**Hand-over after the visit to the rental firm**

The firm rents out small assembly cells by the month and needs a four-axis SCARA robot arm for indoor pick-and-place. We plan 1,000 a year. Units move to a new site every few weeks, are run by beginners, and get crashed.

**Work.** Reach is 600 mm and payload 6 kg. The shoulder must swing at least ±120° and the elbow ±125°. Lift is at least 180 mm, and the shaft's end must get 50 mm below the table's surface. They want 6 m/s across the table, 0.9 m/s in lift, 1,500°/s of tool rotation, and repeatability of ±0.03 mm. A hard stop with the heaviest tool puts 160 N downward on the shaft.

**What it must fit.** Their tables have four M8 threads on 150 x 150 mm, on a pad of 220 x 200 mm; only connectors and fittings may stick out behind. Nothing may rise more than 700 mm above the table. Their controllers supply 200 V and 800 W over four drives. Their grippers clamp on a 20 mm shaft, 30 mm long, and need a 15-pin high-density D-sub and air lines of 6, 4 and 6 mm at the arm. IP20 is enough. One fitter carries the arm in, so 25 kg is the limit.

**Hard use.** A runaway into the end of a swing should cost small parts, not the arm. A loaded tool must stay up when power fails. Between rentals a fitter wants to inspect the lift and tool-rotation drives without taking off the gripper or the supply lines. Positions must survive weeks in store and routine service.

**Money and means.** They would pay about €9,000 without the controller, so we should build it for €4,500. We are a machine builder with our own machining and sheet-metal shop. Tooling must pay for itself within 3,000 arms, and a few fitters assemble by hand at benches.

The designer's answer:

**What 600 mm and 6 kg ask of the joints**

An error of 0.03 mm at 600 mm is 10 arcseconds at the shoulder. A planetary reducer with 3 arcminutes of play would lose 0.5 mm there, so both arm joints get strain wave units with built-in crossed roller bearings.

I estimate the stretched arm's inertia at 4.3 kg m² about the shoulder, of which the payload is 6 x 0.6² = 2.2. About the elbow it is 0.7. The 800 W divide into 400 for the shoulder, 200 for the elbow and 100 each for lift and roll.

- Shoulder: 1.27 N m x 81 x 0.68 = 70 N m rated. The reducer's peak of 178 N m gives 41 rad/s², so 375°/s takes 0.16 s.
- Elbow: 0.64 x 51 x 0.65 = 21 N m rated, 63 at peak. That reaches 600°/s in about 0.12 s.

With the arm stretched, the two speeds add up to 6.5 x 0.6 + 10.5 x 0.275 = 6.8 m/s.

**Lift the shaft, not the arm**

A column that lifts the whole arm would carry about 17 kg, or 170 N. A lifting shaft weighs 66 N with its payload, and a 100 W motor can hold that. I therefore use a bought ball screw spline: one hollow 20 mm shaft with a screw nut for lift and a spline nut for roll.

The nuts face each other with both pulleys between them, so nuts, cup and cap take 136 mm of shaft. Add 200 of stroke, 56 of overtravel, 30 of tool end and 34 of collars and bumpers, and the shaft is 456 long. Its top rises to 581 above the table, and its tip travels from 125 above the table to 75 below.

The lift motor drives the screw nut through a T5 belt, 30 to 39 teeth: 0.32 x 1.3 x 0.85 x 2π / 0.02 = 111 N. At 1,100 mm/s the motor turns at 4,290 rpm.

**Roll in two belts**

Roll needs about 12.6:1. In one stage, an 18-tooth pinion would need a wheel 217 mm across, in a forearm 122 wide. A third strain wave unit starts at about 30:1, which at 1,500°/s asks 7,500 rpm of the motor, and it costs far more than belts. Two 3GT stages of 18 to 64 teeth give 3.6 N m and 2,000°/s.

The roll motor stands inside the lift belt's loop, about 4 mm from its teeth. That keeps both motors in the half of the forearm next to the elbow, where they add less inertia. Roll plate and counter bridge sit on low posts, so that the lift belt drops in over them.

**Holding the tool without power**

The load can fall in two ways: by turning the screw nut, or by spiralling down with the spline nut. So there are two brakes. The 66 N turn the lift motor with 66 x 0.02 / 2π / 1.3 = 0.16 N m and the countershaft with 0.06; each brake holds 0.6. Even 160 N asks only 0.39 at the lift motor.

The lift motor leaves about 11 mm under the cover, too little for a motor with a built-in brake. A flat brake therefore hangs under its pulley on a milled hanger, inside the belt's loop.

**Castings meant to pay back in 3,000 arms**

Base, inner link and forearm body are A356 gravity die castings, heat treated, then machined at the joints. Milling them from solid would waste most of the block. Pressure dies would cost more and could not take the base's sand core. Iron would add about 5 kg in the base alone and bring the arm to 24.5 kg of the 25 allowed.

The link is 95 wide and 45 deep, open below, with a 9 mm roof and 7 mm walls. Its section modulus is about 6,900 mm³, so 160 N at 600 mm gives 96,000 / 6,900 = 14 MPa; the arm's own weight adds about 6. With the elbow at a right angle the same load twists the link with 44 N m. An open channel is weak in twist, so slanting ribs cross it.

The cover is injection-moulded ABS, 3 mm thick. The flat plates and brackets are laser-cut steel, and the three large pulleys are turned from toothed bar, so none of these needs a die.

**Crashes end on screws**

The controller limits the swing to ±132° and ±125°. Just 1.5° beyond, urethane sleeves on cap screws meet their stops. A runaway at full speed brings about ½ x 4.3 x 6.55² = 92 J at the shoulder. I estimate peaks of 45 kN there and 24 kN at the elbow. The class 12.9 buffer screws bear about 62 kN (M12) and 42 kN (M10) in shear. Sleeve and screw are changed afterwards. On the shaft, two clamp collars with urethane bumpers do the same job.

The elbow's stop is a ridge 68 wide across the link, over the crossing of two ribs. A round stop of 22 would let the elbow fold to 143.5°, and past 130° the shaft's collar could reach the rear connector. Stopped at 125 + 1.5 = 126.5°, the shaft's axis stays 274 from the shoulder's, and the connector ends at 237. That leaves 17 beside the 40 mm collar, less about 3.4 for each millimetre that the buffer gives.

**Leads outside the joints**

Leads through the joints would need hollow reducers and motors, and a damaged cable would mean opening both joints. One outside conduit from base to forearm carries motor, encoder, brake and user lines, with the three air tubes. It can be replaced as a made-up harness.

The forearm's fitting is a bell mouth of 80 mm radius, because a plain clamp would bend the conduit too sharply with the elbow folded. I estimate a least radius of 78 mm, against three diameters, or 76.

A lithium cell in the base backs up the encoders. Its board has two battery plugs, so a new cell is plugged in before the old one is unplugged.

**Building it and opening it again**

The shoulder motor goes into the base from above on its turned plate, followed by reducer and link. The forearm is built on the bench: elbow drive, spline nut, counter unit, roll unit, lift unit, screw nut, shaft. Each belt goes in with a unit and is tensioned by sliding the counter, roll or lift unit in its slots. The forearm is then bolted to the link from below.

The cover has a 44 mm hole that passes the 40 mm collar, and a slot behind the conduit that a small tail cover closes. The user panel stands on its own sheet stands. Six screws free both covers, with gripper, conduit and panel left in place; only the gripper's own lines are unplugged from the panel first.

**Against the brief**

- Reach 600 mm: met. Payload 6 kg: met in drive force and brakes.
- Swing: met for each joint, ±132° and ±125°, but not in every combination: a strip 160 wide behind the base, with the connector and its cable, stays closed to the shaft.
- Lift: met, 200 mm, down to 75 below the table.
- Speeds: met by calculation, 6.8 m/s, 1.1 m/s and 2,000°/s.
- Repeatability ±0.03 mm: to be tested.
- 160 N downward: met in the brakes, and in the link's bending with 14 + 6 = 20 MPa against the 60 or so that A356 bears in fatigue; the link's twist has to be worked out. The load exceeds the lift motor's rated 110 N but not its peak of 330, so it may only be brief. The forearm and the reducers' tilting capacity are to be tested.
- Table and pad: met, four 9 mm holes on 150 x 150 in a foot of 199 x 172, with the rear plate 2 mm behind it.
- Height: met, 581 mm at the shaft; the conduit, 690 long between its cap nuts, could not pass 640 in any pose.
- Mass: 19.5 kg by estimate, to be weighed.
- Supply: met for the drives, 200 V and 800 W; brakes and lamp also need 24 V, 1 A from the controller, which the firm has yet to confirm. IP20: to be tested.
- Gripper shaft, D-sub and air lines: met, 20 mm over a length of 30, 15 pins, and 6, 4 and 6 mm.
- Runaway: to be tested; the peaks are estimates, and they also bend the screws and load the joints' bearings. In the base's threads 45,000 / (12 x 18) = 208 MPa is about what A356 yields at, so steel bushes for the stop and buffer screws have to be worked out before release, as has the rotors' shock on the reducers' teeth.
- Tool held without power: met.
- Inspection: met for both motors and the lift belt, once the gripper's own lines are unplugged from the panel. The two roll belts show only in gaps of about 15 to 20 mm beside the counter unit, and the lift brake is hidden under its plate. That falls short: before the forearm's die is ordered, a lidded opening in its floor must bring the lower belt and, between the elbow's buffers, the brake into view from below; its outline and the stiffness and strength it costs have to be worked out. The counter pulley hides the upper belt from there too, so the tool must be turned 100 / 64 = 1.6 times to run all the belt's 100 teeth past its gap. The firm must also say whether unplugging the gripper's lines is acceptable.
- Positions: provided for in store (2,400 mAh / 0.2 mA = 12,000 hours) and at a battery change, to be tested. Unplugging an encoder loses them; shoulder and elbow are then set again with a gauge pin in their notches. A change of harness unplugs three, and lift and roll have no zero mark in the model yet; each needs one before release.
- Cost of €4,500, and tooling paid back within 3,000 arms: not costed; quotes for parts, dies and moulds must show both before tooling is ordered. Gravity dies, belts for roll, solid-shaft reducers and the outside conduit serve it.

There are four weak spots, and I accept only the first. Changing the shoulder or elbow motor means taking that joint apart. The conduit has only 2 mm of radius in hand, and only if its sleeves are soft; the radius must be measured on a made-up harness, and the bell mouth enlarged or the conduit lengthened if it falls short. Folded and swung past 110°, the arm can still bring the shaft into the strip where the rear connector's cable runs, and a gripper to the connector itself, and only the controller's keep-out prevents that. Both carry 200 V, so no arm may be released until a hood with a downward outlet leads the cable out of the sweep; the room this leaves for grippers, and for the cable's bend above the table, has to be worked out. The model that follows has neither this hood nor the opening in the forearm's floor. Roll alone would screw the shaft up or down, so the controller must turn the lift motor along with it; we must ask the firm whether its controllers can do this and keep the keep-out.

design.py (build123d, millimetres) builds the pieces and their assembly, and ends with product, the parts list, where each made piece names the folder of its shop programs. Its other words: bodies: what moves as one, the first standing still; joins: how the copies of a body hold; joints: a tree, each at 0 in the pose drawn; couples: gears, screws, belts and cables; cables: drawn only; order: each copy with the way it comes from, and how far; show: about six seconds of the product at work; stands: false if it is held, hung or bolted down; mounted: what a wall, door or bench holds; yearly: how many are made in a year; spec: the ratings, loads, sizes and flows of such a product; drives: what moves each axis; tools: tool points with their payload; unit: two parts of one bought reducer or screw. Part 1 of 5:

FILE: design.py
"""Four-axis table-mounted SCARA robot: 600 mm reach, 6 kg payload. The arm is drawn stretched out along -X."""
import functools
import math

from build123d import *


def sin(angle):
    return math.sin(math.radians(angle))


def cos(angle):
    return math.cos(math.radians(angle))


def tan(angle):
    return math.tan(math.radians(angle))


def bolt_circle(count, diameter, start=0, x=0):
    return [(x + diameter / 2 * cos(start + k * 360 / count), diameter / 2 * sin(start + k * 360 / count)) for k in range(count)]


def both_sides(*spots):
    return [(x, side * y) for x, y in spots for side in (1, -1)]


def pitch_diameter(belt, teeth):
    return teeth * belt["pitch"] / math.pi


def tip_diameter(belt, teeth):
    return pitch_diameter(belt, teeth) - belt["under"]


def centre_distance(belt, length, small, large):
    """How far apart an endless belt of that length holds its two pulleys."""
    d, big = pitch_diameter(belt, small), pitch_diameter(belt, large)
    half = length / 4 - math.pi * (d + big) / 8
    return round(half + math.sqrt(half ** 2 - (big - d) ** 2 / 8), 1)


# ---- Axes. Base, link, forearm body and cover keep the table as their z = 0.
UPPER_ARM, FOREARM = 325, 275
SHOULDER_RANGE, ELBOW_RANGE, OVERTRAVEL = 132, 125, 1.5
STROKE = 200
KEEP_OUT_X, KEEP_OUT_HALF = 110, 80  # the strip behind the base, with the connector and its cable
SLIP, TIGHT, LEAD_IN = 0.03, 0.02, 0.5  # play of a pilot, interference of a press fit, chamfer of seats and spigots
EDGE_BREAK = 0.4  # chamfer of the cut edges that a hand meets
PITCH = {3: 0.5, 4: 0.7, 5: 0.8, 10: 1.5, 12: 1.75, 32: 1.5}
CLEARANCE = {3: 3.4, 4: 4.5, 5: 5.5, 8: 9}
THREAD_DEPTH = {3: 7, 4: 9.5, 5: 9.5, 12: 23}
HEX_KEY, CAP_HEAD = {3: 2.5, 4: 3, 5: 4, 10: 8, 12: 10}, {3: 5.5, 4: 7, 5: 8.5, 10: 16, 12: 18}
DOWEL_DEEP, DOWEL_PLAY = 6, 0.02  # a dowel is pressed so deep into its casting, and slides in the parts that it clocks
ZERO_PIN, ZERO_DEEP = 3, 5  # at a joint's zero a gauge pin 3 x 10 is laid from the side into a notch of each of its castings, on the far side
CLINCH_HOLE, STUD_HOLE, STUD_LONG = 4.2, 4, 8  # self-clinching M3 nuts and standoffs, and M4 earth studs
DRILL_POINT = 140
STOCK, CAST_FILLET, BOSS_FILLET = 2, 2, 1.5  # left on the machined faces of castings; their small inside corners, and those round bosses

# ---- Servo motors, by frame, and strain wave units, by size: catalogue sizes
FRAME_60 = dict(side=60, corner=80, flange=6.5, pilot=50, pilot_high=3, circle=70, screw=5, screws=4, shaft=14, shaft_long=30, rotor=30, encoder=54)
FRAME_40 = dict(side=40, corner=54, flange=5, pilot=30, pilot_high=2.5, circle=46, screw=4, screws=2, shaft=8, shaft_long=25, rotor=18, encoder=37)
SHOULDER_MOTOR_LONG, ELBOW_MOTOR_LONG, SMALL_MOTOR_LONG, ENCODER_LONG = 92, 73, 68, 18
SOCKET_PITCH, SOCKET_HIGH, PLUG_HIGH, PLUG_GRIP = 19, 4, 8, 0.06
POWER_TONGUE, ENCODER_TONGUE = (10, 7), (12, 4.5)  # width and height: the power plug is too high for the encoder's socket, the encoder's too wide for the power socket
SHAFT_FLAT = 0.5
WAVE_25 = dict(outer=110, ring=20, wide=34, spline=85, cup=62, pilot=88, ring_circle=102, out_circle=77, screw=4, in_seal=91, out_seal=66, ratio=81)
WAVE_20 = dict(outer=90, ring=17, wide=28.5, spline=70, cup=49, pilot=70, ring_circle=84, out_circle=62, screw=3, in_seal=72, out_seal=52, ratio=51)
RING_SCREWS, OUTPUT_SCREWS = 12, 16
DECK = 14  # from a 60 mm motor's face to its reducer
CORD, GROOVE_DEEP = 1.5, 1.2
LIP_SEAL, LIP_SEAL_WIDE, SHAFT_HOLE = 24, 7, 18
GENERATOR_WEB, WASHER_D, WASHER_THICK = 2, 18, 2.5
PULLER_SCREW, PULLER_CIRCLE, PULLER_THREAD = 3, 28, 6  # two threads in a wave generator's outer face, by which it is held and drawn off
MOTOR_KEY, SMALL_KEY, COUNTER_KEY = (5, 13, 3), (3, 14, 1.8), (2, 20, 1.2)  # DIN 6885 A: width, length and depth in the shaft; the motors' are their catalogue's
PILOT_SEAL_SEAT = 54  # for the O-ring round the elbow motor's pilot

# ---- Base
COLUMN_R, COLUMN_TOP, BOX_TOP = 61, 166, 154
BOX_REAR, WAIST_REAR, BOX_UNDER, WAIST_TOP = 135, 107, 74, 56
FOOT_FRONT, FOOT_REAR, FOOT_HALF, FOOT_THICK, FOOT_CORNER, FOOT_FILLET = -63, 133, 86, 8, 6, 6
FOOT_PATTERN, FOOT_CENTRE, DOWEL_INSET, FOOT_DOWEL = 150, 33, 16, 6
FOOT_HOLES = both_sides(*((FOOT_CENTRE + s * FOOT_PATTERN / 2, FOOT_PATTERN / 2) for s in (-1, 1)))
FOOT_DOWELS = both_sides(*((FOOT_CENTRE + s * (FOOT_PATTERN / 2 - DOWEL_INSET), FOOT_PATTERN / 2) for s in (-1, 1)))
BASE_DRAFT, BASE_EDGE = 1, 4
BASE_WALL, BASE_DECK, REAR_FRAME, BASE_BORE = 10, 15, 13, 90
WINDOW = (96, 58, 6)  # behind the rear plate: width, height, corner
REAR_MID = (BOX_TOP + BOX_UNDER) / 2
BOTTOM_RECESS, BOTTOM_THICK, BOTTOM_GAP = 5, 2, 0.5
BOTTOM_LEDGE, BOTTOM_CORNER = 2, 9  # the recess takes so little of the wall, which stands on the table all round
BOTTOM_SCREWS, BOTTOM_LUG = both_sides((-32, 32), (75, 45)), (12, 18)  # the lugs' width and height
BASE_EARTH, EARTH_SEAT, EARTH_SPOT, EARTH_BOSS = (87, 0), 12, 18, (14, 16)  # the boss's width and height
CONDUIT_X, CONDUIT_D, CONDUIT_THREAD = 105, 25.4, 32  # conduit of nominal width 22, with a bore of 21.8
STOP_R, STOP_SCREW, STOP_SPOT, STOP_BOSS, STOP_THREAD = 83, 12, 22, 24, 18
SPOT_Z = BOX_TOP - 1  # the spot faces for the conduit and the stop screws
# A buffer is a cap screw of class 12.9 with a urethane sleeve round its head; under the keel the head is sunk
LINK_BUFFER, KEEL_BUFFER = dict(screw=12, long=20, sunk=0, sleeve=30, high=11), dict(screw=10, long=16, sunk=2, sleeve=26, high=8)


def stop_spots(radius, limit, stop_d, buffer):
    """Two places, from +X, that what lies along -X meets just beyond its limit."""
    angle = 180 - limit - OVERTRAVEL - 2 * math.degrees(math.asin((stop_d + buffer["sleeve"]) / 4 / radius))
    return both_sides((radius * cos(angle), radius * sin(angle)))


BASE_STOPS = stop_spots(STOP_R, SHOULDER_RANGE, CAP_HEAD[STOP_SCREW], LINK_BUFFER)
SHOULDER_FLANGE, SHOULDER_SPIGOT = 4, 2
SHOULDER_Z = COLUMN_TOP + SHOULDER_FLANGE  # the reducer's fixed face

# ---- Rear plate, in its own plane: u is the robot's y, v is up
REAR_PLATE = (116, BOX_TOP - BOX_UNDER, 1.5)
PLUG_U, PLUG_SIZE, PLUG_HOLES, PLUG_CUTOUT = -21.5, (43, 60), (32, 70), (35, 48)  # heavy-duty connector, size 6B
PLUG_FLANGE, HOUSING_HIGH, HOOD_HIGH, GLAND_D, GLAND_LONG = 4, 24, 36, 30, 38
PLUG_SCREWS = both_sides(*((PLUG_U + s * PLUG_HOLES[0] / 2, PLUG_HOLES[1] / 2) for s in (-1, 1)))
REAR_SCREWS = both_sides((-53, PLUG_HOLES[1] / 2), (53, PLUG_HOLES[1] / 2))
REAR_DSUB, REAR_AIR, REAR_EARTH = (11.5, 6), [(37, 1), (37, 20), (37, -18)], (24, 12)
TRAY_SCREWS = [(7, -17), (21, -17)]
TRAY_THICK, TRAY_RADIUS, TRAY_Z, TRAY_LEG, TRAY_TAB = 1.5, 1.5, 88, 14, (1, 27)
TRAY_HALF, TRAY_NECK, TRAY_LONG = 42, 10, 78
EARTH_BAR, EARTH_BAR_X, EARTH_BAR_HOLES = (7, 72, 9), -72, 64  # on the tray, ahead of the board
EARTH_WAYS, WAY_PITCH, WAY_D, WAY_Z, WAY_HEAD = 8, 7, 3.5, 3.5, (5, 2)  # its terminals, one for each conductor
EARTH_BAR_SCREWS = both_sides((EARTH_BAR_X, EARTH_BAR_HOLES / 2))
BOARD, BOARD_HOLES, BOARD_X, STANDOFF = (32, 72, 1.6), (22, 62), -48, 6
BOARD_SCREWS = both_sides(*((BOARD_X + s * BOARD_HOLES[0] / 2, BOARD_HOLES[1] / 2) for s in (-1, 1)))
CELL_D, CELL_LONG, CELL_Z, CLIP_SPOT = 14.3, 50.3, 11.2, (-21, -15)
DSUB_HOLES, DSUB_HOLE, DSUB_CUTOUT = 25, 3.2, (11.6, 20.7)  # D-sub to IEC 60807-3, shell size E, mounted from behind
JACK_THREAD, JACK_PITCH = 2.85, 0.635  # 4-40 UNC
PANEL_PLAY, PANEL_NUT_HIGH = 0.3, 3
PANEL_THREAD = dict(d=10, pitch=0.75, flats=12)  # of lamp and button
AIR_TUBES, AIR_THREAD = (6, 4, 6), {6: dict(d=12, pitch=1, flats=14), 4: dict(d=10, pitch=1, flats=12)}

# ---- Inner link
LINK_UNDER, LINK_TOP, BOSS_TOP = 168, 213, 221
LINK_HALF, BOSS_R, END_R, LINK_BLEND, LINK_DRAFT, LINK_EDGE = 47.5, 62, 49, 150, 1, 2
RAMP = (-95, -5)  # where the top swings up to the shoulder boss
CROWN_R = 55.5
BUMP_R, BUMP_D, BUMP_HIGH = 78, 22, 9.5
BUMP_TURN = 17  # the elbow's stop is a ridge, whose round ends lie so many degrees to each side of the link's middle
LINK_WALL, LINK_ROOF, LINK_RIB, POCKET_DRAFT, POCKET_FILLET = 7, 9, 5, 2, 2
RIB_KNOTS = (-128, -210, -292)  # where the slanting ribs, which keep the link from twisting, meet its walls
POCKET_GAP, CAP_THICK, CAP_GAP = 1, 3, 0.4
SHOULDER_OUT = SHOULDER_Z + WAVE_25["wide"]
SHOULDER_POCKET_TOP, SHOULDER_WEB, SHOULDER_WELL = 196, 9, 88
SHOULDER_CAP, SHOULDER_CAP_CIRCLE, ELBOW_CAP, ELBOW_CAP_CIRCLE, CAP_SCREWS = 106, 96, 90, 80, 3
ELBOW_FOOT, ELBOW_PILOT = 214.5, 2
ELBOW_Z = ELBOW_FOOT + ELBOW_PILOT  # the reducer's fixed face
ELBOW_OUT = ELBOW_Z - WAVE_20["wide"]
ELBOW_POCKET_FLOOR, ELBOW_WEB, ELBOW_WELL = 195, 10, 71
KEEL_BUFFERS = [(-x, y) for x, y in stop_spots(BUMP_R, ELBOW_RANGE + BUMP_TURN, BUMP_D, KEEL_BUFFER)]
KEEL_BOSS, KEEL_BOSS_TOP, KEEL_COUNTERBORE = 20, 240, 16.5

# ---- Forearm: x runs from the elbow's axis
NOSE, TAIL, SEAM_Z, SEAM_SLOPE, KEEL_Z = -332, 59, 265, 4.5, 224
FOREARM_ROWS = [
    # seam: x, half width | cover: side band, half width of the crown, its edge, its middle (above the seam) | body: flank's lower edge x, y, z, keel x, y
    (NOSE, 5, 2, 2.5, 4, 5, -323, 4, 246, -315, 3.5),
    (-330, 14, 8, 7, 13, 16, -321.5, 11.5, 246, -314, 10),
    (-325, 25, 13, 13, 23, 27, -317, 21, 246, -310, 18),
    (-315, 36, 17, 19, 32, 37, -309, 31, 245, -303, 27.5),
    (-300, 44, 20, 24, 40, 45, -297, 39, 244, -293, 35),
    (-275, 49, 24, 28, 47, 52, -275, 44, 242, -275, 39),
    (-235, 54, 28, 33, 57, 62, -235, 48, 240, -235, 41),
    (-160, 59, 31, 38, 70, 74, -160, 55, 242, -160, 43),
    (-100, 61, 32, 39, 76, 80, -100, 58, 245, -100, 44),
    (-55, 61, 32, 39, 75, 79, -55, 58.5, 246, -55, 44),
    (-20, 61, 32, 39, 68, 73, -20, 58.5, 247, -24, 44),
    (0, 60.5, 32, 40, 59, 63, 0, 58, 247, -6, 43),
    (22, 59, 31, 41, 46, 49, 21, 56.5, 247, 10, 41),
    (42, 54, 27, 39, 33.5, 36, 41, 51.5, 247, 24, 35),
    (53, 45, 23, 33, 27, 28.5, 51, 43, 247, 32, 28),
    (58, 34, 19, 25, 22, 23.5, 55.5, 33, 247, 37, 21),
    (TAIL, 24, 14, 18, 17, 18, 56.5, 23, 247, 40, 14)]
HULL_RUNS = (0, 4, 7, 9, 13, 19, 25, 28, 30, 32, 34, 35)  # the faired rows at which the body's patches meet
COVER_WALL, COVER_LEAN, SEAM_GAP = 3, 0.05, 0.4
LIP_INSET, LIP_HIGH = 3.8, 4.6
ELBOW_BOSS_R, FOREARM_DRAFT = 48, 2
FLOOR_Z, SHELF_Z, KEEL_ROOM, ROOM_FRONT = 229.5, 253, (36, 34), -256  # keel room: half width and rear end
UPPER_ROOM = [(ROOM_FRONT, 42), (-160, 50.5), (-90, 52), (50, 51)]
MOTOR_WELL = (64, 10)  # side and corner
COLLAR_BOSS_TOP, COLLAR_BOSS_R, COLLAR_BOSS_FOOT, COLLAR_BOSS_BLEND, QUILL_HOLE = 326, 23, (39, 299), 12, 44  # the hole passes the stop collar
PAD_CENTRE, PAD_SLOPE, PAD_SIZE, PAD_FLARE = (-131, 0, 361), 12, (72, 58, 5), 16
# The user panel is a channel on two stands, and stays on the arm with its leads when the cover is lifted
PANEL_SIZE, PANEL_THICK, PANEL_RADIUS, PANEL_GAP = (64, 50), 1.5, 1.5, 0.7
PANEL_LEG, PANEL_HEEL, PANEL_EARTH = 26, 12, (-4, -12)  # a leg's depth, how far its rear end is cut back, and the stud's place in it
LAMP_SPOT, RELEASE_SPOT, PANEL_AIR, PANEL_DSUB = (-21, -10), (-4, -10), [(23, 12.5), (9, 0), (23, -12.5)], (-14.5, 11.5)
STAND_FEET, STAND_FOOT, STAND_SHOULDER, STAND_HEAD = 35, (12, 22), 57, (18, 68)  # from the middle and above the posts
STAND_HOLES, TIE_SPOTS, TIE_HOLE = [(-13, 63.5), (13, 63.5)], [(x, high) for x in (-30, 30) for high in (29, 52)], 4
CONDUIT_FOOT, CONDUIT_TILT = (21, 0, 342), 30
CONDUIT_WAY = 44  # open to the rear, so that the cover lifts straight off; the tail cover closes it
TAIL_FRONT, TAIL_SCREWS, TAIL_BOSS, TAIL_FLOOR = 28, [(12, 306.5), (-12, 306.5)], (10.5, 6.5), 2  # the bosses' outside and inside
COVER_BOSSES = [(x, y, z) for spot, z in (((-222, 41), 280), ((-34, 47), 294)) for x, y in both_sides(spot)]
COVER_BOSS_D, BODY_BOSS_D, COVER_GRIP, COVER_SPOTFACE = 10, 12, 28, 8

# ---- Ball screw spline, size 20 with a 20 lead, and the tower that holds its nuts
QUILL_D, QUILL_BORE, QUILL_LONG, QUILL_TIP, LEAD, TOOL_END = 20, 14, 456, 25, 20, 30
COLLAR_D, COLLAR_THICK, COLLAR_SLIT, COLLAR_SCREW, COLLAR_SCREW_R, COLLAR_SEAT = 40, 13, 1.5, 5, 14.5, 5
BUMPER_D, BUMPER_THICK = 27, 4
NUT_BODY, NUT_RING, NUT_RING_LONG, NUT_FLANGE, NUT_FLANGE_THICK, NUT_CIRCLE, NUT_SCREWS = 40, 48, 21, 64, 6, 56, 6
SPLINE_NUT = dict(nose=36, nose_long=12, circle=30, tail=35, long=59)
SCREW_NUT = dict(nose=39.5, nose_long=11, circle=31, tail=39, long=45)
WIPER_D, WIPER_HIGH = 30, 4
NUT_CAP_D, NUT_CAP_TOP, NUT_CAP_WALL, NUT_CAP_ROOF, NUT_CAP_SKIRT, NUT_CAP_GRIP = 43, 327, 1.5, 3, 5, 0.07
NUT_CAP_RELIEF, NUT_CAP_FLANGE = 1, 3  # the room beside and above the turning nut's shoulder, and the flange that bears on the fixed ring
SPLINE_SEAT, SCREW_SEAT = 236, 285
TOWER_D, TOWER_BORE, TOWER_TOP, TOWER_WINDOW, TOWER_SILL = 84, 67, 280, (24, 80), 246
LID_D, LID_SPIGOT, LID_RECESS, LID_BORE = 83, 2, 1, 42
LID_SCREWS = [(37.7 * cos(a), 37.7 * sin(a)) for a in (0, 90, 150, 210, 270)]
CUP_D, CUP_BOTTOM, CUP_FLANGE, CUP_FLANGE_THICK, CUP_SCREWS, CUP_CIRCLE = 43, 191, 65, 3, 3, 58

# ---- Belt drives
# A pulley's groove: depth, width of its flat, radius of its root, lean of its flanks, radius of its tips. T5 is the form SE of DIN 7721.
T5 = dict(pitch=5, under=0.85, back=1, wide=12, face=13, groove=(1.25, 1.3, 0.4, 25, 0.6), tooth=(2.65, 1.2, 20))  # the belt's tooth: root, height and lean
GT3 = dict(pitch=3, under=0.76, back=1.3, wide=9, face=11, groove=(1.14, 0, 0.85, 12, 0.25))
LIFT_TEETH, ROLL_TEETH = (30, 39), (18, 64)  # the lift pulley holds its belt's teeth 4 off the roll motor, which stands inside the loop
LIFT_BELT, SPLINE_BELT, ROLL_BELT = 580, 300, 252
COUNTER_X = -FOREARM + centre_distance(GT3, SPLINE_BELT, *ROLL_TEETH)
ROLL_X = COUNTER_X + centre_distance(GT3, ROLL_BELT, *ROLL_TEETH)
LIFT_X = -FOREARM + centre_distance(T5, LIFT_BELT, *LIFT_TEETH)
ROLL_BELT_Z, SPLINE_BELT_Z, LIFT_BELT_Z = 238.5, 254.5, 270  # middles; a pulley's origin lies there
FLANGE_THICK, SMALL_FLANGE, LARGE_FLANGE = 1.5, 22, 51
PULLEY_BORE, HEAD_RECESS, HEAD_DEEP = 22, 40, 4.2
ROLL_HUB, SET_SCREW_Z = (18, 13.5), 10.2
COUNTER_HUB, COUNTER_RECESS = 20, 20
BEARING_608, BEARING_GAP, BEARING_Z = (8, 22, 7), 7, 265
POST_TOP, POST_Y, POST_WIDE, POST_FACING, PLATE_THICK, SLOT_TRAVEL = 279, 41, 11, 16, 4, 4
LOW_POST_TOP, ROLL_POST_Y, COUNTER_POST_Y = 254, 36, 38.5  # roll plate and bridge lie under the lift belt, which drops in over them
COUNTER_SLOTS, ROLL_SLOTS, LIFT_SLOTS = (both_sides(*((x, y) for x in pair)) for pair, y in (((-12, 6), COUNTER_POST_Y), ((-13, 13), ROLL_POST_Y), ((-6, 14), POST_Y)))
BRIDGE, BRIDGE_WING, BRIDGE_CORNER, BRIDGE_TOWER, BRIDGE_CHANNEL = (-25, 15, 44.5), 8, 8, 44, (36, 8.5)  # front, rear, half width | the channel's width and height
ROLL_PLATE, LIFT_PLATE = (-22, 20.5, 43), (-14, 24, 48)  # front, rear, half width
MOTOR_HOLE = FRAME_40["pilot"] + 0.2
BRAKE_D, BRAKE_HIGH, BRAKE_CIRCLE, BRAKE_DISC, BRAKE_SQUARE, BRAKE_BORE, BRAKE_HUB_HIGH = 48, 14, 42, 36, 12, 20, 7
BRAKE_SCREWS = bolt_circle(3, BRAKE_CIRCLE, 60)
# The lift brake hangs from one post inside its belt's loop, so that the belt slips on over it.
# It is centred on the motor's shaft by the plate's bore for the motor's pilot, two dowels from plate to hanger, and the hanger's recess for its rim.
HANGER_POST, HANGER_HIGH, HANGER_SHELF, HANGER_HOLE = (-33.5, -26.5, 15), 22, 4, 31  # front, rear, half width
HANGER_R, HANGER_RECESS, HANGER_SCREW, HANGER_DOWEL = 26, 2.5, 3, 3
HANGER_SCREWS, HANGER_DOWELS = (both_sides(((HANGER_POST[0] + HANGER_POST[1]) / 2, y)) for y in (4.5, 11))
STUB_FLANGE, STUB_LONG, STUB_CIRCLE, SQUARE_ROUND = (29, 2.5), 13, 22, 16
BRAKE_TOP, LIFT_SOCKET = POST_TOP - HANGER_HIGH, (8, -30)
STAND_SCREWS = both_sides(*((PAD_CENTRE[0] + side * STAND_FEET, POST_Y) for side in (-1, 1)))
BRACKET_SCREWS, BRACKET_EARTHS = both_sides((-8, POST_Y), (12, POST_Y)), both_sides((36, 31))
BRACKET_REAR, BRACKET_HALF, BRACKET_RADIUS, BRACKET_SINK, BRACKET_NOSE, BRACKET_BORE = 48.5, 24, 4, 8, 24, 32.4
BRACKET_FOOT = [(40.5, 36), (24, 48), (-15, 48), (-15, 34), (31.5, 34)]
POSTS = [(LOW_POST_TOP, [(COUNTER_X + x, y) for x, y in COUNTER_SLOTS]), (LOW_POST_TOP, [(ROLL_X + x, y) for x, y in ROLL_SLOTS]),
         (POST_TOP, STAND_SCREWS), (POST_TOP, [(LIFT_X + x, y) for x, y in LIFT_SLOTS]), (POST_TOP, BRACKET_SCREWS)]

UP = (Align.CENTER, Align.CENTER, Align.MIN)
DOWN = (Align.CENTER, Align.CENTER, Align.MAX)
FLIP = Rot(180, 0, 0)
CUT = Mode.SUBTRACT


def seam(x):
    return SEAM_Z + (x - NOSE) * tan(SEAM_SLOPE)


def sloped(origin, angle):
    """A plane that rises toward +X by angle."""
    return Plane(origin, x_dir=(cos(angle), 0, sin(angle)), z_dir=(-sin(angle), 0, cos(angle)))


SEAM_PLANE = sloped((NOSE, 0, SEAM_Z), SEAM_SLOPE)
PAD_PLANE = sloped(PAD_CENTRE, PAD_SLOPE)
CONDUIT_PLANE = sloped(CONDUIT_FOOT, -CONDUIT_TILT)
REAR_PLANE = Plane((BOX_REAR, 0, REAR_MID), x_dir=(0, 1, 0), z_dir=(1, 0, 0))


# ================================================================ Features
def chamfered(corners):
    """Corners (diameter, z) or (diameter, z, chamfer) as points (radius, z)."""
    points = []
    for k, corner in enumerate(corners):
        here = Vector(corner[0] / 2, corner[1])
        if len(corner) == 2:
            points.append(here)
        else:
            points += [here + (Vector(c[0] / 2, c[1]) - here).normalized() * corner[2] for c in (corners[k - 1], corners[(k + 1) % len(corners)])]
    return [(round(p.X, 4), round(p.Y, 4)) for p in points]


def half_section(corners):
    with BuildSketch(Plane.XZ, mode=Mode.PRIVATE) as section:
        with BuildLine():
            Polyline(*chamfered(corners), close=True)
        make_face()
    return section.sketch


def turned(corners):
    with BuildPart(mode=Mode.PRIVATE) as body:
        revolve(half_section(corners), Axis.Z)
    return body.part


def core_size(d):
    return round(d - PITCH[d], 1)


def drill_depth(d, depth):
    """How deep the full diameter of the tap drill goes under a thread of that depth."""
    return depth + 2 * PITCH[d]


def tapped(d, depth=None):
    """A blind tapped hole from z = 0 downward."""
    depth, core = depth or THREAD_DEPTH[d], core_size(d)
    full = drill_depth(d, depth)
    return turned([(0, 0), (d, 0), (d, -depth), (core, -depth), (core, -full), (0, -full - core / 2 / tan(DRILL_POINT / 2))])


def reamed(d):
    """A blind hole for a dowel from z = 0 downward, with the end of its drill beyond."""
    core, full = d - 0.2, DOWEL_DEEP + 1
    return turned([(0, 0), (d, 0), (d, -DOWEL_DEEP), (core, -DOWEL_DEEP), (core, -full), (0, -full - core / 2 / tan(DRILL_POINT / 2))])


def zero_notch():
    """For the gauge pin on the Z axis, from z = 0 downward; its flanks run straight out toward +Y."""
    with BuildPart(mode=Mode.PRIVATE) as notch:
        with BuildSketch():
            SlotCenterPoint((0, ZERO_PIN / 2), (0, 0), ZERO_PIN)
        extrude(amount=-ZERO_DEEP)
    return notch.part


def seat(d, depth):
    """A bored seat from z = 0 downward, with its lead-in."""
    return turned([(0, 0), (d + 2 * LEAD_IN, 0), (d, -LEAD_IN), (d, -depth), (0, -depth)])


def broken_mouth(d):
    """The chamfer of a hole's mouth at z = 0; it runs on upward, through a face that leans."""
    return turned([(0, -EDGE_BREAK), (d, -EDGE_BREAK), (d + 4 * EDGE_BREAK, EDGE_BREAK), (0, EDGE_BREAK)])


def cored(d, depth, draft=FOREARM_DRAFT):
    """A drafted pocket from z = 0 downward, d across at its floor."""
    return turned([(0, 0), (d + 2 * depth * tan(draft), 0), (d, -depth), (0, -depth)])


def rough_pocket(d, depth, draft=FOREARM_DRAFT):
    """A cored pocket with a rounded floor, to be machined out."""
    with BuildPart(mode=Mode.PRIVATE) as pocket:
        add(cored(d, depth, draft))
        fillet(pocket.edges().filter_by(GeomType.CIRCLE).sort_by(Axis.Z)[0], STOCK)
    return pocket.part


def on(z, spots, turn=Rot()):
    return [Pos(x, y, z) * turn for x, y in spots]


def toothed(belt, teeth):
    """A pulley's section, with the grooves of its belt's standard."""
    tip, (deep, flat, root, lean, edge) = tip_diameter(belt, teeth) / 2, belt["groove"]
    along, across = Vector(cos(lean), sin(lean)), Vector(-sin(lean), cos(lean))
    floor = Vector(tip - deep, flat / 2)
    foot = floor + Vector(root, 0) + across * root
    crest = foot + along * (math.sqrt((tip - edge) ** 2 - (foot.dot(across) + edge) ** 2) - foot.dot(along))
    land = (crest + across * edge).normalized() * tip
    with BuildLine(mode=Mode.PRIVATE) as pitch:
        if flat:
            Line((floor.X, 0), floor)
        RadiusArc(floor, foot, root)
        Line(foot, crest)
        RadiusArc(crest, land, -edge)
        RadiusArc(land, (tip * cos(180 / teeth), tip * sin(180 / teeth)), -tip)
        mirror(about=Plane.XZ)
    with BuildSketch(mode=Mode.PRIVATE) as rim:
        make_face([place * curve for place in PolarLocations(0, teeth) for curve in pitch.edges()])
    return rim.sketch


# ================================================================ Base
def base_plan(half, rear):
    with BuildSketch(mode=Mode.PRIVATE) as plan:
        with BuildLine():
            ThreePointArc((0, half), (-half, 0), (0, -half))
            Polyline((0, -half), (rear, -half), (rear, half), (0, half))
        make_face()
    return plan.sketch


@functools.cache
def base_form():
    """The outside as cast. The die parts on the middle plane, so each face along Y leans by the draft."""
    lean, foot_lean = COLUMN_R * tan(BASE_DRAFT), FOOT_HALF * tan(BASE_DRAFT)
    rear = BOX_REAR + STOCK + lean
    with BuildPart(mode=Mode.PRIVATE) as body:
        with BuildSketch(Plane.XZ) as side:
            Polygon((-2 * COLUMN_R, -STOCK), (WAIST_REAR + lean, -STOCK), (WAIST_REAR + lean, WAIST_TOP - lean), (rear, BOX_UNDER - lean),
                    (rear, BOX_TOP + lean), (-2 * COLUMN_R, BOX_TOP + lean), align=None)
            fillet([v for v in side.vertices() if abs(v.X - WAIST_REAR - lean) < 0.01 and v.Y + v.Z > 0], BASE_EDGE)
        extrude(amount=COLUMN_R, taper=BASE_DRAFT)
        fillet([e for e in body.faces().sort_by(Axis.Y)[0].edges() if -COLUMN_R < e.center().X < BOX_REAR and e.center().Z > 0], BASE_EDGE)
        extrude(base_plan(COLUMN_R, 2 * BOX_REAR), 2 * COLUMN_TOP, both=True, mode=Mode.INTERSECT)
    with BuildPart(mode=Mode.PRIVATE) as column:
        with BuildSketch(Plane.XZ):
            with Locations((0, BOX_TOP - 3 * BASE_EDGE)):
                Rectangle(3 * COLUMN_R, COLUMN_TOP + STOCK + lean - BOX_TOP + 3 * BASE_EDGE, align=(Align.CENTER, Align.MIN))
        extrude(amount=COLUMN_R + 1, taper=BASE_DRAFT)
        Cylinder(COLUMN_R, 3 * COLUMN_TOP, mode=Mode.INTERSECT)
    with BuildPart(mode=Mode.PRIVATE) as form:
        with BuildSketch(Plane.XZ):
            with Locations((FOOT_CENTRE, -STOCK - foot_lean)):
                Rectangle(2 * FOOT_PATTERN, FOOT_THICK + STOCK + 2 * foot_lean, align=(Align.CENTER, Align.MIN))
        extrude(amount=FOOT_HALF + 1, taper=BASE_DRAFT)
        add(body.part)
        fillet([e for e in form.edges() if FOOT_THICK < e.center().Z < FOOT_THICK + foot_lean + 0.1 and -COLUMN_R - 1 < e.center().Y < -1 and -COLUMN_R - 1 < e.center().X < BOX_REAR], FOOT_FILLET)
        with BuildSketch():
            Rectangle(4 * FOOT_PATTERN, 4 * FOOT_PATTERN)
            with BuildSketch(mode=CUT) as foot:
                Polygon((FOOT_FRONT - foot_lean, 0), (FOOT_FRONT, -FOOT_HALF), (FOOT_REAR, -FOOT_HALF), (FOOT_REAR + foot_lean, 0), (FOOT_CENTRE, FOOT_HALF), align=None)
                fillet(foot.vertices().group_by(Axis.Y)[0], FOOT_CORNER)
        extrude(amount=3 * FOOT_THICK, both=True, mode=CUT)
        add(column.part)
        mirror(about=Plane.XZ)
        fillet([e for e in form.edges() if 0 < e.center().X < COLUMN_R and BOX_TOP < e.center().Z < BOX_TOP + lean and 1 < abs(e.center().Y) < COLUMN_R - BASE_EDGE], CAST_FILLET)
    return form.part


@functools.cache
def base_room():
    """The sand core, with its prints through foot, top and rear window."""
    half, roof, prints = COLUMN_R - BASE_WALL, BOX_TOP - BASE_WALL, 25
    with BuildPart(mode=Mode.PRIVATE) as room:
        with BuildSketch(Plane.XZ) as side:
            Polygon((-COLUMN_R, -prints), (WAIST_REAR - BASE_WALL, -prints), (WAIST_REAR - BASE_WALL, WAIST_TOP + BASE_WALL / 2), (BOX_REAR - REAR_FRAME, BOX_UNDER + 3),
                    (BOX_REAR - REAR_FRAME, roof), (-COLUMN_R, roof), align=None)
            fillet(side.vertices().group_by(Axis.X)[-1].sort_by(Axis.Y)[0], 2 * BASE_EDGE)
        extrude(amount=half, both=True)
        fillet([e for e in room.edges() if abs(e.center().Y) > half - 1 and e.center().X > 0 and e.center().Z > 0], BASE_EDGE)
        extrude(base_plan(half, 2 * BOX_REAR), 2 * COLUMN_TOP, both=True, mode=Mode.INTERSECT)
        Cylinder(half, COLUMN_TOP - BASE_DECK, align=UP)
        fillet(room.edges().group_by(Axis.Z)[-1], BASE_EDGE)
        Cylinder(BASE_BORE / 2 - STOCK, COLUMN_TOP + prints, align=UP)
        with BuildSketch(REAR_PLANE):
            RectangleRounded(*WINDOW)
        extrude(amount=prints, both=True)
        with BuildSketch(Plane.XY.offset(BOTTOM_RECESS - STOCK)):
            for x, y in BOTTOM_SCREWS:
                SlotCenterPoint(Vector(x, y) + Vector(min(x, 0), y).normalized() * BASE_WALL, (x, y), BOTTOM_LUG[0])
        extrude(amount=BOTTOM_LUG[1], mode=CUT)
        fillet([e for e in room.edges(Select.NEW) if e.center().Z > BOTTOM_RECESS], BOSS_FILLET)
        with BuildSketch(Plane.XY.offset(SPOT_Z - STOP_THREAD)):
            for x, y in BASE_STOPS:
                SlotCenterPoint((x, math.copysign(COLUMN_R, y)), (x, y), STOP_BOSS)
        extrude(amount=STOP_THREAD, mode=CUT)
        fillet(room.edges(Select.NEW), BOSS_FILLET)
        with BuildSketch(Plane.XY.offset(EARTH_SEAT - STOCK)):
            SlotCenterPoint((WAIST_REAR, BASE_EARTH[1]), BASE_EARTH, EARTH_BOSS[0])
        extrude(amount=EARTH_BOSS[1] + STOCK, mode=CUT)
        fillet([e for e in room.edges() if abs(e.center().X - WAIST_REAR + BASE_WALL) < 0.01 and abs(e.center().Y) < EARTH_BOSS[0] and 0 < e.center().Z < WAIST_TOP], BOSS_FILLET)
    return room.part


def bottom_outline(inset=0):
    wall = BASE_WALL - BOTTOM_LEDGE + inset
    with BuildSketch(mode=Mode.PRIVATE) as outline:
        add(base_plan(COLUMN_R - wall, WAIST_REAR - wall))
        fillet(outline.vertices().group_by(Axis.X)[-1], BOTTOM_CORNER - inset)
    return outline.sketch


SHOULDER_RING_HOLES = bolt_circle(RING_SCREWS, WAVE_25["ring_circle"], 15)
SHOULDER_OUT_HOLES = bolt_circle(OUTPUT_SCREWS, WAVE_25["out_circle"])
ELBOW_RING_HOLES = bolt_circle(RING_SCREWS, WAVE_20["ring_circle"])
ELBOW_OUT_HOLES = bolt_circle(OUTPUT_SCREWS, WAVE_20["out_circle"])
PULLER_HOLES = bolt_circle(2, PULLER_CIRCLE, 90)
# Each ring of each reducer is clocked by a dowel as thick as its screws, midway between two of them
SHOULDER_RING_DOWEL, ELBOW_RING_DOWEL = bolt_circle(1, WAVE_25["ring_circle"]), bolt_circle(1, WAVE_20["ring_circle"], 180 / RING_SCREWS)
SHOULDER_OUT_DOWEL, ELBOW_OUT_DOWEL = (bolt_circle(1, wave["out_circle"], 180 / OUTPUT_SCREWS) for wave in (WAVE_25, WAVE_20))
SHOULDER_ZERO, ELBOW_ZERO = [(0, COLUMN_R - 1)], [(0, (ELBOW_BOSS_R + END_R) / 2)]
MOTOR_60_HOLES = bolt_circle(FRAME_60["screws"], FRAME_60["circle"], 45)
MOTOR_40_HOLES = bolt_circle(FRAME_40["screws"], FRAME_40["circle"], -45)
CONDUIT_SPOT, REAR_THREAD = 46, 9


def box_top(y):
    return BOX_TOP + (COLUMN_R - abs(y)) * tan(BASE_DRAFT)


FOOT_TOP = FOOT_THICK + (FOOT_HALF - FOOT_PATTERN / 2) * tan(BASE_DRAFT)  # at its holes
FOOT_MOUTHS = [(CLEARANCE[8], FOOT_HOLES), (FOOT_DOWEL, FOOT_DOWELS)]
SPOT_RIMS = [(CONDUIT_SPOT, Vector(CONDUIT_X, 0, box_top(CONDUIT_SPOT / 4))), *((STOP_SPOT, Vector(x, y, box_top(y))) for x, y in BASE_STOPS)]
REAR_EDGES = [Vector(BOX_REAR, y, z) for y, z in ((COLUMN_R, BOX_UNDER), (COLUMN_R, BOX_TOP), (0, box_top(0)), (-COLUMN_R, BOX_TOP), (-COLUMN_R, BOX_UNDER))]  # up, over and down


def make_base():
    with BuildPart() as base:
        add(base_form())
        add(base_room(), mode=CUT)
        split(bisect_by=Plane.XY)
        split(bisect_by=Plane.XY.offset(COLUMN_TOP), keep=Keep.BOTTOM)
        split(bisect_by=REAR_PLANE, keep=Keep.BOTTOM)
        chamfer(base.faces().sort_by(Axis.Z)[-1].outer_wire().edges(), EDGE_BREAK)
        extrude(bottom_outline(), BOTTOM_RECESS, mode=CUT)
        with Locations(*on(BOTTOM_RECESS, BOTTOM_SCREWS, FLIP)):
            add(tapped(4), mode=CUT)
        with Locations(*on(EARTH_SEAT, [BASE_EARTH], FLIP)):
            Cylinder(EARTH_SPOT / 2, STOCK, align=UP, mode=CUT)
            add(tapped(4), mode=CUT)
        with Locations(*FOOT_HOLES):  # for M8
            Cylinder(CLEARANCE[8] / 2, 3 * FOOT_THICK, mode=CUT)
        with Locations(*FOOT_DOWELS):
            Cylinder(FOOT_DOWEL / 2, 3 * FOOT_THICK, mode=CUT)
        chamfer(base.faces().sort_by(Axis.Z)[0].edges(), EDGE_BREAK)
        for d, spots in FOOT_MOUTHS:
            with Locations(*on(FOOT_TOP, spots)):
                add(broken_mouth(d), mode=CUT)
        with Locations((0, 0, COLUMN_TOP)):
            add(seat(BASE_BORE, BASE_DECK + 1), mode=CUT)
        with Locations(*on(COLUMN_TOP, SHOULDER_RING_HOLES)):
            add(tapped(4), mode=CUT)
        with Locations(*on(COLUMN_TOP, SHOULDER_RING_DOWEL)):
            add(reamed(WAVE_25["screw"]), mode=CUT)
        with Locations(*on(COLUMN_TOP, SHOULDER_ZERO)):
            add(zero_notch(), mode=CUT)
        with Locations((CONDUIT_X, 0, SPOT_Z)):
            Cylinder(CONDUIT_SPOT / 2, 2 * STOCK, align=UP, mode=CUT)
            Cylinder(CONDUIT_THREAD / 2, BASE_WALL + 1, align=DOWN, mode=CUT)
        with Locations(*on(SPOT_Z, BASE_STOPS)):
            Cylinder(STOP_SPOT / 2, 2 * STOCK, align=UP, mode=CUT)
            Cylinder(STOP_SCREW / 2, STOP_THREAD, align=DOWN, mode=CUT)
        for d, rim in SPOT_RIMS:
            with Locations(rim):
                add(broken_mouth(d), mode=CUT)
        for start, end in zip(REAR_EDGES, REAR_EDGES[1:]):
            with BuildSketch(Plane(start, x_dir=(1, 0, 0), z_dir=end - start)):
                RegularPolygon(EDGE_BREAK, 4)
            extrude(amount=(end - start).length, mode=CUT)
        with Locations(*(REAR_PLANE.location * Pos(*spot) for spot in REAR_SCREWS + PLUG_SCREWS)):
            add(tapped(4, REAR_THREAD), mode=CUT)
    return base.part


def make_bottom_plate():
    with BuildPart() as plate:
        with BuildSketch():
            add(bottom_outline(BOTTOM_GAP))
            with Locations(*BOTTOM_SCREWS):
                Circle(CLEARANCE[4] / 2, mode=CUT)
        extrude(amount=BOTTOM_THICK)
    return plate.part


def dsub_screws(spot):
    return [(spot[0], spot[1] + side * DSUB_HOLES / 2) for side in (1, -1)]


def dsub_cutout():
    """The opening for the plug's shell, with a notch at each end for a jack post."""
    with BuildSketch(mode=Mode.PRIVATE) as cutout:
        RectangleRounded(*DSUB_CUTOUT, 2)
        SlotCenterToCenter(DSUB_HOLES, DSUB_HOLE, rotation=90)
    return cutout.sketch


def air_holes(spots):
    return [([spot], AIR_THREAD[tube_d]["d"] + PANEL_PLAY) for spot, tube_d in zip(spots, AIR_TUBES)]


def rear_plate_outline():
    with BuildSketch(mode=Mode.PRIVATE) as outline:
        RectangleRounded(*REAR_PLATE[:2], 3)
        with Locations((PLUG_U, 0)):
            RectangleRounded(*PLUG_CUTOUT, 2, mode=CUT)
        with Locations(REAR_DSUB):
            add(dsub_cutout(), mode=CUT)
        for spots, d in ((REAR_SCREWS + PLUG_SCREWS, CLEARANCE[4]), (TRAY_SCREWS, CLEARANCE[3]), *air_holes(REAR_AIR)):
            with Locations(*spots):
                Circle(d / 2, mode=CUT)
    return outline.sketch


def make_rear_plate():
    with BuildPart() as plate:
        extrude(rear_plate_outline(), REAR_PLATE[2])
        with Locations(REAR_EARTH):
            Cylinder(STUD_HOLE / 2, REAR_PLATE[2], align=UP, mode=CUT)
    return plate.part


def tray_shelf(rear):
    """The shelf in plan, with its tab running on to x = rear."""
    with BuildSketch(mode=Mode.PRIVATE) as shelf:
        with Locations((-(TRAY_LONG + TRAY_NECK) / 2, 0)):
            RectangleRounded(TRAY_LONG - TRAY_NECK, 2 * TRAY_HALF, 3)
        with Locations((-TRAY_NECK, TRAY_TAB[0])):
            Rectangle(TRAY_NECK + rear, TRAY_TAB[1] - TRAY_TAB[0], align=(Align.MIN, Align.MIN))
    return shelf.sketch


TRAY_LEG_HOLES = [(u, REAR_MID + v - TRAY_Z) for u, v in TRAY_SCREWS]


def make_battery_tray():
    bend = TRAY_THICK + TRAY_RADIUS
    with BuildPart() as tray:
        extrude(tray_shelf(-bend), TRAY_THICK)
        with BuildSketch(Plane.XZ.offset(-TRAY_TAB[0])):
            with Locations((-bend, bend)):
                Circle(bend)
                Circle(TRAY_RADIUS, mode=CUT)
                Rectangle(bend, bend, align=(Align.MIN, Align.MAX), mode=Mode.INTERSECT)
            with Locations((0, bend)):
                Rectangle(TRAY_THICK, TRAY_LEG - bend, align=(Align.MAX, Align.MIN))
        extrude(amount=TRAY_TAB[0] - TRAY_TAB[1])
        with Locations(*BOARD_SCREWS, CLIP_SPOT, *EARTH_BAR_SCREWS):
            Cylinder(CLINCH_HOLE / 2, TRAY_THICK, align=UP, mode=CUT)
        with Locations(*((0, y, z) for y, z in TRAY_LEG_HOLES)):
            Cylinder(CLINCH_HOLE / 2, 2 * TRAY_THICK, rotation=(0, 90, 0), mode=CUT)
    return tray.part


BOARD_HOLE, BOARD_CORNER = 3.2, 2


def make_backup_board():
    with BuildPart() as board:
        with BuildSketch():
            RectangleRounded(*BOARD[:2], BOARD_CORNER)
            with GridLocations(*BOARD_HOLES, 2, 2):
                Circle(BOARD_HOLE / 2, mode=CUT)
        extrude(amount=BOARD[2])
    return board.part


MOTOR_RECESS = FRAME_60["pilot_high"] + 0.5
SHOULDER_PLATE = [(SHAFT_HOLE, MOTOR_RECESS - DECK), (FRAME_60["pilot"], MOTOR_RECESS - DECK), (FRAME_60["pilot"], -DECK, LEAD_IN), (BASE_BORE - SLIP, -DECK, LEAD_IN),
                  (BASE_BORE - SLIP, -SHOULDER_FLANGE), (WAVE_25["outer"], -SHOULDER_FLANGE), (WAVE_25["outer"], 0), (WAVE_25["pilot"] - SLIP, 0),
                  (WAVE_25["pilot"] - SLIP, SHOULDER_SPIGOT, LEAD_IN), (LIP_SEAL, SHOULDER_SPIGOT, LEAD_IN), (LIP_SEAL, SHOULDER_SPIGOT - LIP_SEAL_WIDE), (SHAFT_HOLE, SHOULDER_SPIGOT - LIP_SEAL_WIDE)]


def make_shoulder_plate():
    with BuildPart() as plate:
        revolve(half_section(SHOULDER_PLATE), Axis.Z)
        with Locations(*SHOULDER_RING_HOLES):
            Cylinder(CLEARANCE[4] / 2, SHOULDER_FLANGE, align=DOWN, mode=CUT)
        with Locations(*SHOULDER_RING_DOWEL):
            Cylinder((WAVE_25["screw"] + DOWEL_PLAY) / 2, SHOULDER_FLANGE, align=DOWN, mode=CUT)
        with Locations(*on(-DECK, MOTOR_60_HOLES, FLIP)):
            add(tapped(5), mode=CUT)
    return plate.part


GENERATOR_WASHER = [(CLEARANCE[5], 0), (WASHER_D, 0), (WASHER_D, WASHER_THICK, LEAD_IN), (CLEARANCE[5], WASHER_THICK)]


def make_generator_washer():
    with BuildPart() as washer:
        revolve(half_section(GENERATOR_WASHER), Axis.Z)
    return washer.part


# ================================================================ Inner link
@functools.cache
def link_form():
    with BuildPart(mode=Mode.PRIVATE) as form:
        with BuildSketch(Plane.XY.offset(LINK_UNDER)) as plan:
            Rectangle(UPPER_ARM, 2 * LINK_HALF, align=(Align.MAX, Align.CENTER))
            Circle(BOSS_R)
            with Locations((-UPPER_ARM, 0)):
                Circle(END_R)
            fillet([v for v in plan.vertices() if -UPPER_ARM < v.X < 0], LINK_BLEND)
        extrude(amount=BOSS_TOP - LINK_UNDER + 5, taper=LINK_DRAFT)
        with BuildSketch(Plane.XZ):
            with BuildLine():
                Polyline((RAMP[1], BOSS_TOP), (2 * BOSS_R, BOSS_TOP), (2 * BOSS_R, 2 * BOSS_TOP), (-2 * UPPER_ARM, 2 * BOSS_TOP), (-2 * UPPER_ARM, LINK_TOP), (RAMP[0], LINK_TOP))
                Spline((RAMP[0], LINK_TOP), (RAMP[1], BOSS_TOP), tangents=((1, 0), (1, 0)))
            make_face()
        extrude(amount=2 * BOSS_R, both=True, mode=CUT)
        fillet([e for e in form.edges() if e.bounding_box().min.Z > LINK_TOP - 0.1 and (e.geom_type != GeomType.LINE or abs(e.center().Y) > 1)], LINK_EDGE)
        add(turned([(0, LINK_TOP), (2 * CROWN_R + 6, LINK_TOP), (2 * CROWN_R, BOSS_TOP), (0, BOSS_TOP)]))
        fillet([e for e in form.edges() if LINK_TOP < e.bounding_box().min.Z < BOSS_TOP - LINK_EDGE and CROWN_R < math.hypot(e.center().X, e.center().Y) < CROWN_R + 3], CAST_FILLET)
        middle = Vector(BUMP_R * cos(BUMP_TURN) - UPPER_ARM, 0, LINK_TOP)
        with Locations(middle):
            add(bump())
        fillet([e for e in form.edges() if abs(e.center().Z - LINK_TOP) < 0.01 and (e.center() - middle).length < BUMP_R / 2], CAST_FILLET)
    return form.part


def bump():
    """The elbow's stop, a ridge across the link: upright but for its draft, so that a buffer doesn't ride up it."""
    with BuildPart(mode=Mode.PRIVATE) as stop:
        with BuildSketch():
            SlotCenterToCenter(2 * BUMP_R * sin(BUMP_TURN), BUMP_D, rotation=90)
        extrude(amount=BUMP_HIGH, taper=LINK_DRAFT)
        fillet(stop.edges().group_by(Axis.Z)[-1], LINK_EDGE)
    return stop.part


SHOULDER_POCKET, ELBOW_POCKET = WAVE_25["outer"] + POCKET_GAP, WAVE_20["outer"] + POCKET_GAP

@functools.cache
def link_pockets_below():
    """What the lower half of the die forms: the bays between the ribs and the rough pockets."""
    inside = LINK_HALF - LINK_WALL
    with BuildPart(mode=Mode.PRIVATE) as pockets:
        with BuildSketch(Plane.XY.offset(LINK_UNDER)) as bays:
            Rectangle(-RIB_KNOTS[-1], 2 * inside, align=(Align.MAX, Align.CENTER))
            Circle(SHOULDER_POCKET / 2 + LINK_WALL, mode=CUT)
            with Locations((-UPPER_ARM, 0)):
                Circle(END_R + 2, mode=CUT)
            SlotCenterPoint((0, 0), (-STOP_R, 0), LINK_BUFFER["sleeve"], mode=CUT)
            for side in (1, -1):
                SlotCenterPoint(((RIB_KNOTS[0] - STOP_R) / 2, side * inside / 2), (-STOP_R, 0), LINK_RIB, mode=CUT)
                for near, far in zip(RIB_KNOTS, RIB_KNOTS[1:]):
                    SlotCenterPoint(((near + far) / 2, 0), (near, side * inside), LINK_RIB, mode=CUT)
            fillet(bays.vertices(), 4)
        extrude(amount=LINK_TOP - LINK_ROOF - LINK_UNDER, taper=POCKET_DRAFT)
        fillet(pockets.edges().group_by(Axis.Z)[-1], POCKET_FILLET)
        with Locations(Pos(0, 0, LINK_UNDER) * FLIP):
            add(rough_pocket(SHOULDER_POCKET - 3 * STOCK, SHOULDER_POCKET_TOP - STOCK - LINK_UNDER))
            add(rough_pocket(WAVE_25["spline"] - 3 * STOCK, SHOULDER_OUT - STOCK - LINK_UNDER))
        with Locations(Pos(-UPPER_ARM, 0, LINK_UNDER) * FLIP):
            add(rough_pocket(ELBOW_WELL - 2 * STOCK, ELBOW_OUT - ELBOW_WEB - STOCK - LINK_UNDER))
    return pockets.part


@functools.cache
def link_pockets_above():
    with BuildPart(mode=Mode.PRIVATE) as pockets:
        with Locations((0, 0, BOSS_TOP)):
            add(rough_pocket(SHOULDER_WELL - 2 * STOCK, BOSS_TOP - SHOULDER_OUT - SHOULDER_WEB - STOCK))
        with Locations((-UPPER_ARM, 0, LINK_TOP)):
            add(rough_pocket(ELBOW_POCKET - 2.5 * STOCK, LINK_TOP - ELBOW_POCKET_FLOOR - STOCK))
            add(rough_pocket(WAVE_20["spline"] - 2.5 * STOCK, LINK_TOP - ELBOW_OUT - STOCK))
    return pockets.part


SHOULDER_CAP_HOLES, ELBOW_CAP_HOLES = bolt_circle(CAP_SCREWS, SHOULDER_CAP_CIRCLE), bolt_circle(CAP_SCREWS, ELBOW_CAP_CIRCLE)


def make_inner_link():
    with BuildPart() as link:
        add(link_form())
        add([link_pockets_below(), link_pockets_above()], mode=CUT)
        with Locations(Pos(0, 0, LINK_UNDER) * FLIP):
            add(seat(SHOULDER_POCKET, SHOULDER_POCKET_TOP - LINK_UNDER), mode=CUT)
        with Locations(Pos(0, 0, SHOULDER_POCKET_TOP) * FLIP):
            add(seat(WAVE_25["spline"], SHOULDER_OUT - SHOULDER_POCKET_TOP), mode=CUT)
        with Locations((0, 0, BOSS_TOP)):
            Cylinder((SHOULDER_CAP + CAP_GAP) / 2, CAP_THICK, align=DOWN, mode=CUT)
            Cylinder(SHOULDER_WELL / 2, BOSS_TOP - SHOULDER_OUT - SHOULDER_WEB, align=DOWN, mode=CUT)
        with Locations(*on(SHOULDER_OUT, SHOULDER_OUT_HOLES)):
            Cylinder(CLEARANCE[4] / 2, SHOULDER_WEB, align=UP, mode=CUT)
        with Locations(*on(BOSS_TOP - CAP_THICK, SHOULDER_CAP_HOLES)):
            add(tapped(3), mode=CUT)
        with Locations(*on(SHOULDER_OUT, SHOULDER_OUT_DOWEL)):
            Cylinder(WAVE_25["screw"] / 2, SHOULDER_WEB, align=UP, mode=CUT)
        with Locations(*on(LINK_UNDER + ZERO_DEEP, SHOULDER_ZERO)):
            add(zero_notch(), mode=CUT)
        with Locations(Pos(-STOP_R, 0, LINK_UNDER) * FLIP):
            add(tapped(LINK_BUFFER["screw"]), mode=CUT)
        with Locations((-UPPER_ARM, 0)):
            with Locations((0, 0, LINK_TOP)):
                add(seat(ELBOW_POCKET, LINK_TOP - ELBOW_POCKET_FLOOR), mode=CUT)
            with Locations((0, 0, ELBOW_POCKET_FLOOR)):
                add(seat(WAVE_20["spline"], ELBOW_POCKET_FLOOR - ELBOW_OUT), mode=CUT)
            with Locations((0, 0, LINK_UNDER)):
                Cylinder((ELBOW_CAP + CAP_GAP) / 2, CAP_THICK, align=UP, mode=CUT)
                Cylinder(ELBOW_WELL / 2, ELBOW_OUT - ELBOW_WEB - LINK_UNDER, align=UP, mode=CUT)
            with Locations(*on(ELBOW_OUT, ELBOW_OUT_HOLES)):
                Cylinder(CLEARANCE[3] / 2, ELBOW_WEB, align=DOWN, mode=CUT)
            with Locations(*on(ELBOW_OUT, ELBOW_OUT_DOWEL)):
                Cylinder(WAVE_20["screw"] / 2, ELBOW_WEB, align=DOWN, mode=CUT)
            with Locations(*on(LINK_TOP, ELBOW_ZERO)):
                add(zero_notch(), mode=CUT)
            with Locations(*on(LINK_UNDER + CAP_THICK, ELBOW_CAP_HOLES, FLIP)):
                add(tapped(3), mode=CUT)
    return link.part


COUNTERSINK = 6.8  # ISO 10642 M3


def cap(d, holes):
    with BuildPart() as disc:
        Cylinder(d / 2, CAP_THICK, align=UP)
        with Locations(*on(CAP_THICK, holes)):
            CounterSinkHole(CLEARANCE[3] / 2, COUNTERSINK / 2, counter_sink_angle=90)
    return disc.part


def make_shoulder_cap():
    return cap(SHOULDER_CAP, SHOULDER_CAP_HOLES)


def make_elbow_cap():
    return cap(ELBOW_CAP, ELBOW_CAP_HOLES)


# ================================================================ Forearm body and cover
@functools.cache
def faired_rows(count=35):
    """The forearm's rows at even steps, on curves that pass through the given ones and never overshoot them."""
    rows = FOREARM_ROWS
    steps = [math.dist(a[:6], b[:6]) ** 0.7 for a, b in zip(rows, rows[1:])]
    rates = [[(v - u) / h for u, v in zip(a, b)] for a, b, h in zip(rows, rows[1:], steps)]
    slopes = [rates[0], *([2 * p * q / (p + q) if p * q > 0 else 0 for p, q in zip(a, b)] for a, b in zip(rates, rates[1:])), rates[-1]]
    out = []
    for i in range(count):
        s, k = i * sum(steps) / (count - 1), 0
        while k < len(steps) - 1 and s > steps[k]:
            s, k = s - steps[k], k + 1
        t, h = s / steps[k], steps[k]
        out.append([(1 + 2 * t) * (1 - t) ** 2 * a + t * (1 - t) ** 2 * h * p + t * t * (3 - 2 * t) * b + t * t * (t - 1) * h * q
                    for a, b, p, q in zip(rows[k], rows[k + 1], slopes[k], slopes[k + 1])])
    return out


def eased(a, corner, b, before, after):
    """A corner, between the points where its rounding starts and ends: that share along the leg before it, and along the leg after."""
    return [corner + (a - corner) * before, corner, corner + (b - corner) * after]


def blend(*legs):
    """Start, middle and end of the curve that rounds a corner."""
    p, corner, q = eased(*legs)
    return [p, p * 0.25 + corner * 0.5 + q * 0.25, q]


def cover_section(x, half, band, crown, edge, top):
    """Points over the cover from rim to rim: side band, shoulder, slope, brow and crown."""
    lean = COVER_LEAN * (NOSE + TAIL - 2 * x) / (TAIL - NOSE)
    spot = lambda y, high: Vector(x + lean * high, y, seam(x) + high)
    foot, shoulder, brow, ridge = spot(half + 4 * COVER_LEAN, -4), spot(half - COVER_LEAN * band, band), spot(crown, edge), spot(crown * 0.4, top)
    low, high = blend(foot, shoulder, brow, 0.22, 0.22), blend(shoulder, brow, ridge, 0.3, 0.5)
    side = [foot, (foot + low[0]) / 2, *low, *high, high[2] * 0.25 + ridge * 0.5 + spot(0, top) * 0.25]
    return [*side, spot(0, top), *(Vector(p.X, -p.Y, p.Z) for p in side[::-1])]


@functools.cache
def cover_loft(wall=0):
    """The cover's skin as a solid, or the room that lies wall inside it; both run on below the seam."""
    grid = [cover_section(*row[:6]) for row in faired_rows()]
    rows, points = len(grid) - 1, len(grid[0]) - 1

    def inward(i, k):
        if i in (0, rows):
            return Vector(-1 if i else 1, 0, 0)
        across = sum(((grid[i][b] - grid[i][a]).normalized() for a, b in ((k - 1, k), (k, k + 1)) if a >= 0 and b <= points), Vector())
        return ((grid[i + 1][k] - grid[i][k]).normalized() + (grid[i][k] - grid[i - 1][k]).normalized()).cross(across).normalized()

    grid = [[p + inward(i, k) * wall for k, p in enumerate(row)] for i, row in enumerate(grid)]
    spans = [0, 13, 26, 33, 40, 58, 68, 77, 86, 96]
    spans += [2 * spans[-1] - s for s in spans[-2::-1]]
    return Solid.make_loft([Wire([Edge.make_spline(row, parameters=spans), Edge.make_line(row[-1], row[0])]) for row in grid])


@functools.cache
def cover_form():
    """The skin with the boss round the quill and the panel's pad."""
    with BuildPart(mode=Mode.PRIVATE) as form:
        add(cover_loft())
        with Locations((-FOREARM, 0)):
            add(quill_boss())
        fillet(form.edges(Select.NEW).sort_by(SortBy.LENGTH)[-1], COLLAR_BOSS_BLEND)
        with BuildSketch(PAD_PLANE):
            RectangleRounded(*PAD_SIZE)
        extrude(amount=-12, taper=-PAD_FLARE)
    return form.part


def quill_boss(wall=0):
    foot_r, foot_z = COLLAR_BOSS_FOOT
    with BuildPart(mode=Mode.PRIVATE) as boss:
        with BuildSketch(Plane.XZ) as section:
            with BuildLine():
                Polyline((foot_r - wall, foot_z - wall), (0, foot_z - wall), (0, COLLAR_BOSS_TOP - wall), (COLLAR_BOSS_R + 1 - wall / 2, COLLAR_BOSS_TOP - wall))
                RadiusArc((COLLAR_BOSS_R + 1 - wall / 2, COLLAR_BOSS_TOP - wall), (foot_r - wall, foot_z - wall), -60)
            make_face()
        revolve(axis=Axis.Z)
    return boss.part


MOULD_DRAFT, INSERT_M4 = 1, (5, 8)


@functools.cache
def cover_room():
    """What the core forms: the inside, with four hollow screw bosses."""
    with BuildPart(mode=Mode.PRIVATE) as room:
        add(cover_loft(COVER_WALL))
        with Locations((-FOREARM, 0)):
            add(quill_boss(COVER_WALL))
        fillet(room.edges(Select.NEW).sort_by(SortBy.LENGTH)[-1], COLLAR_BOSS_BLEND + COVER_WALL)
        with Locations(*COVER_BOSSES):
            add(cover_boss(), mode=CUT)
    return room.part


def cover_boss():
    d, long = INSERT_M4
    return turned([(d, 0), (COVER_BOSS_D - 1, 0), (COVER_BOSS_D + 0.5, 70), (d - 1.8, 70), (d - 0.4, long + 1), (d, long + 1)])


def conduit_way(slot=0):
    """The hole round the conduit's fitting, drawn out so far to the rear."""
    with BuildPart(mode=Mode.PRIVATE) as way:
        with BuildSketch(Plane.XY.offset(POST_TOP)):
            with Locations((CONDUIT_FOOT[0] + slot / 2, 0)):
                SlotCenterToCenter(slot, CONDUIT_WAY) if slot else Circle(CONDUIT_WAY / 2)
        extrude(amount=PAD_CENTRE[2] - POST_TOP, taper=-MOULD_DRAFT / 2)
    return way.part
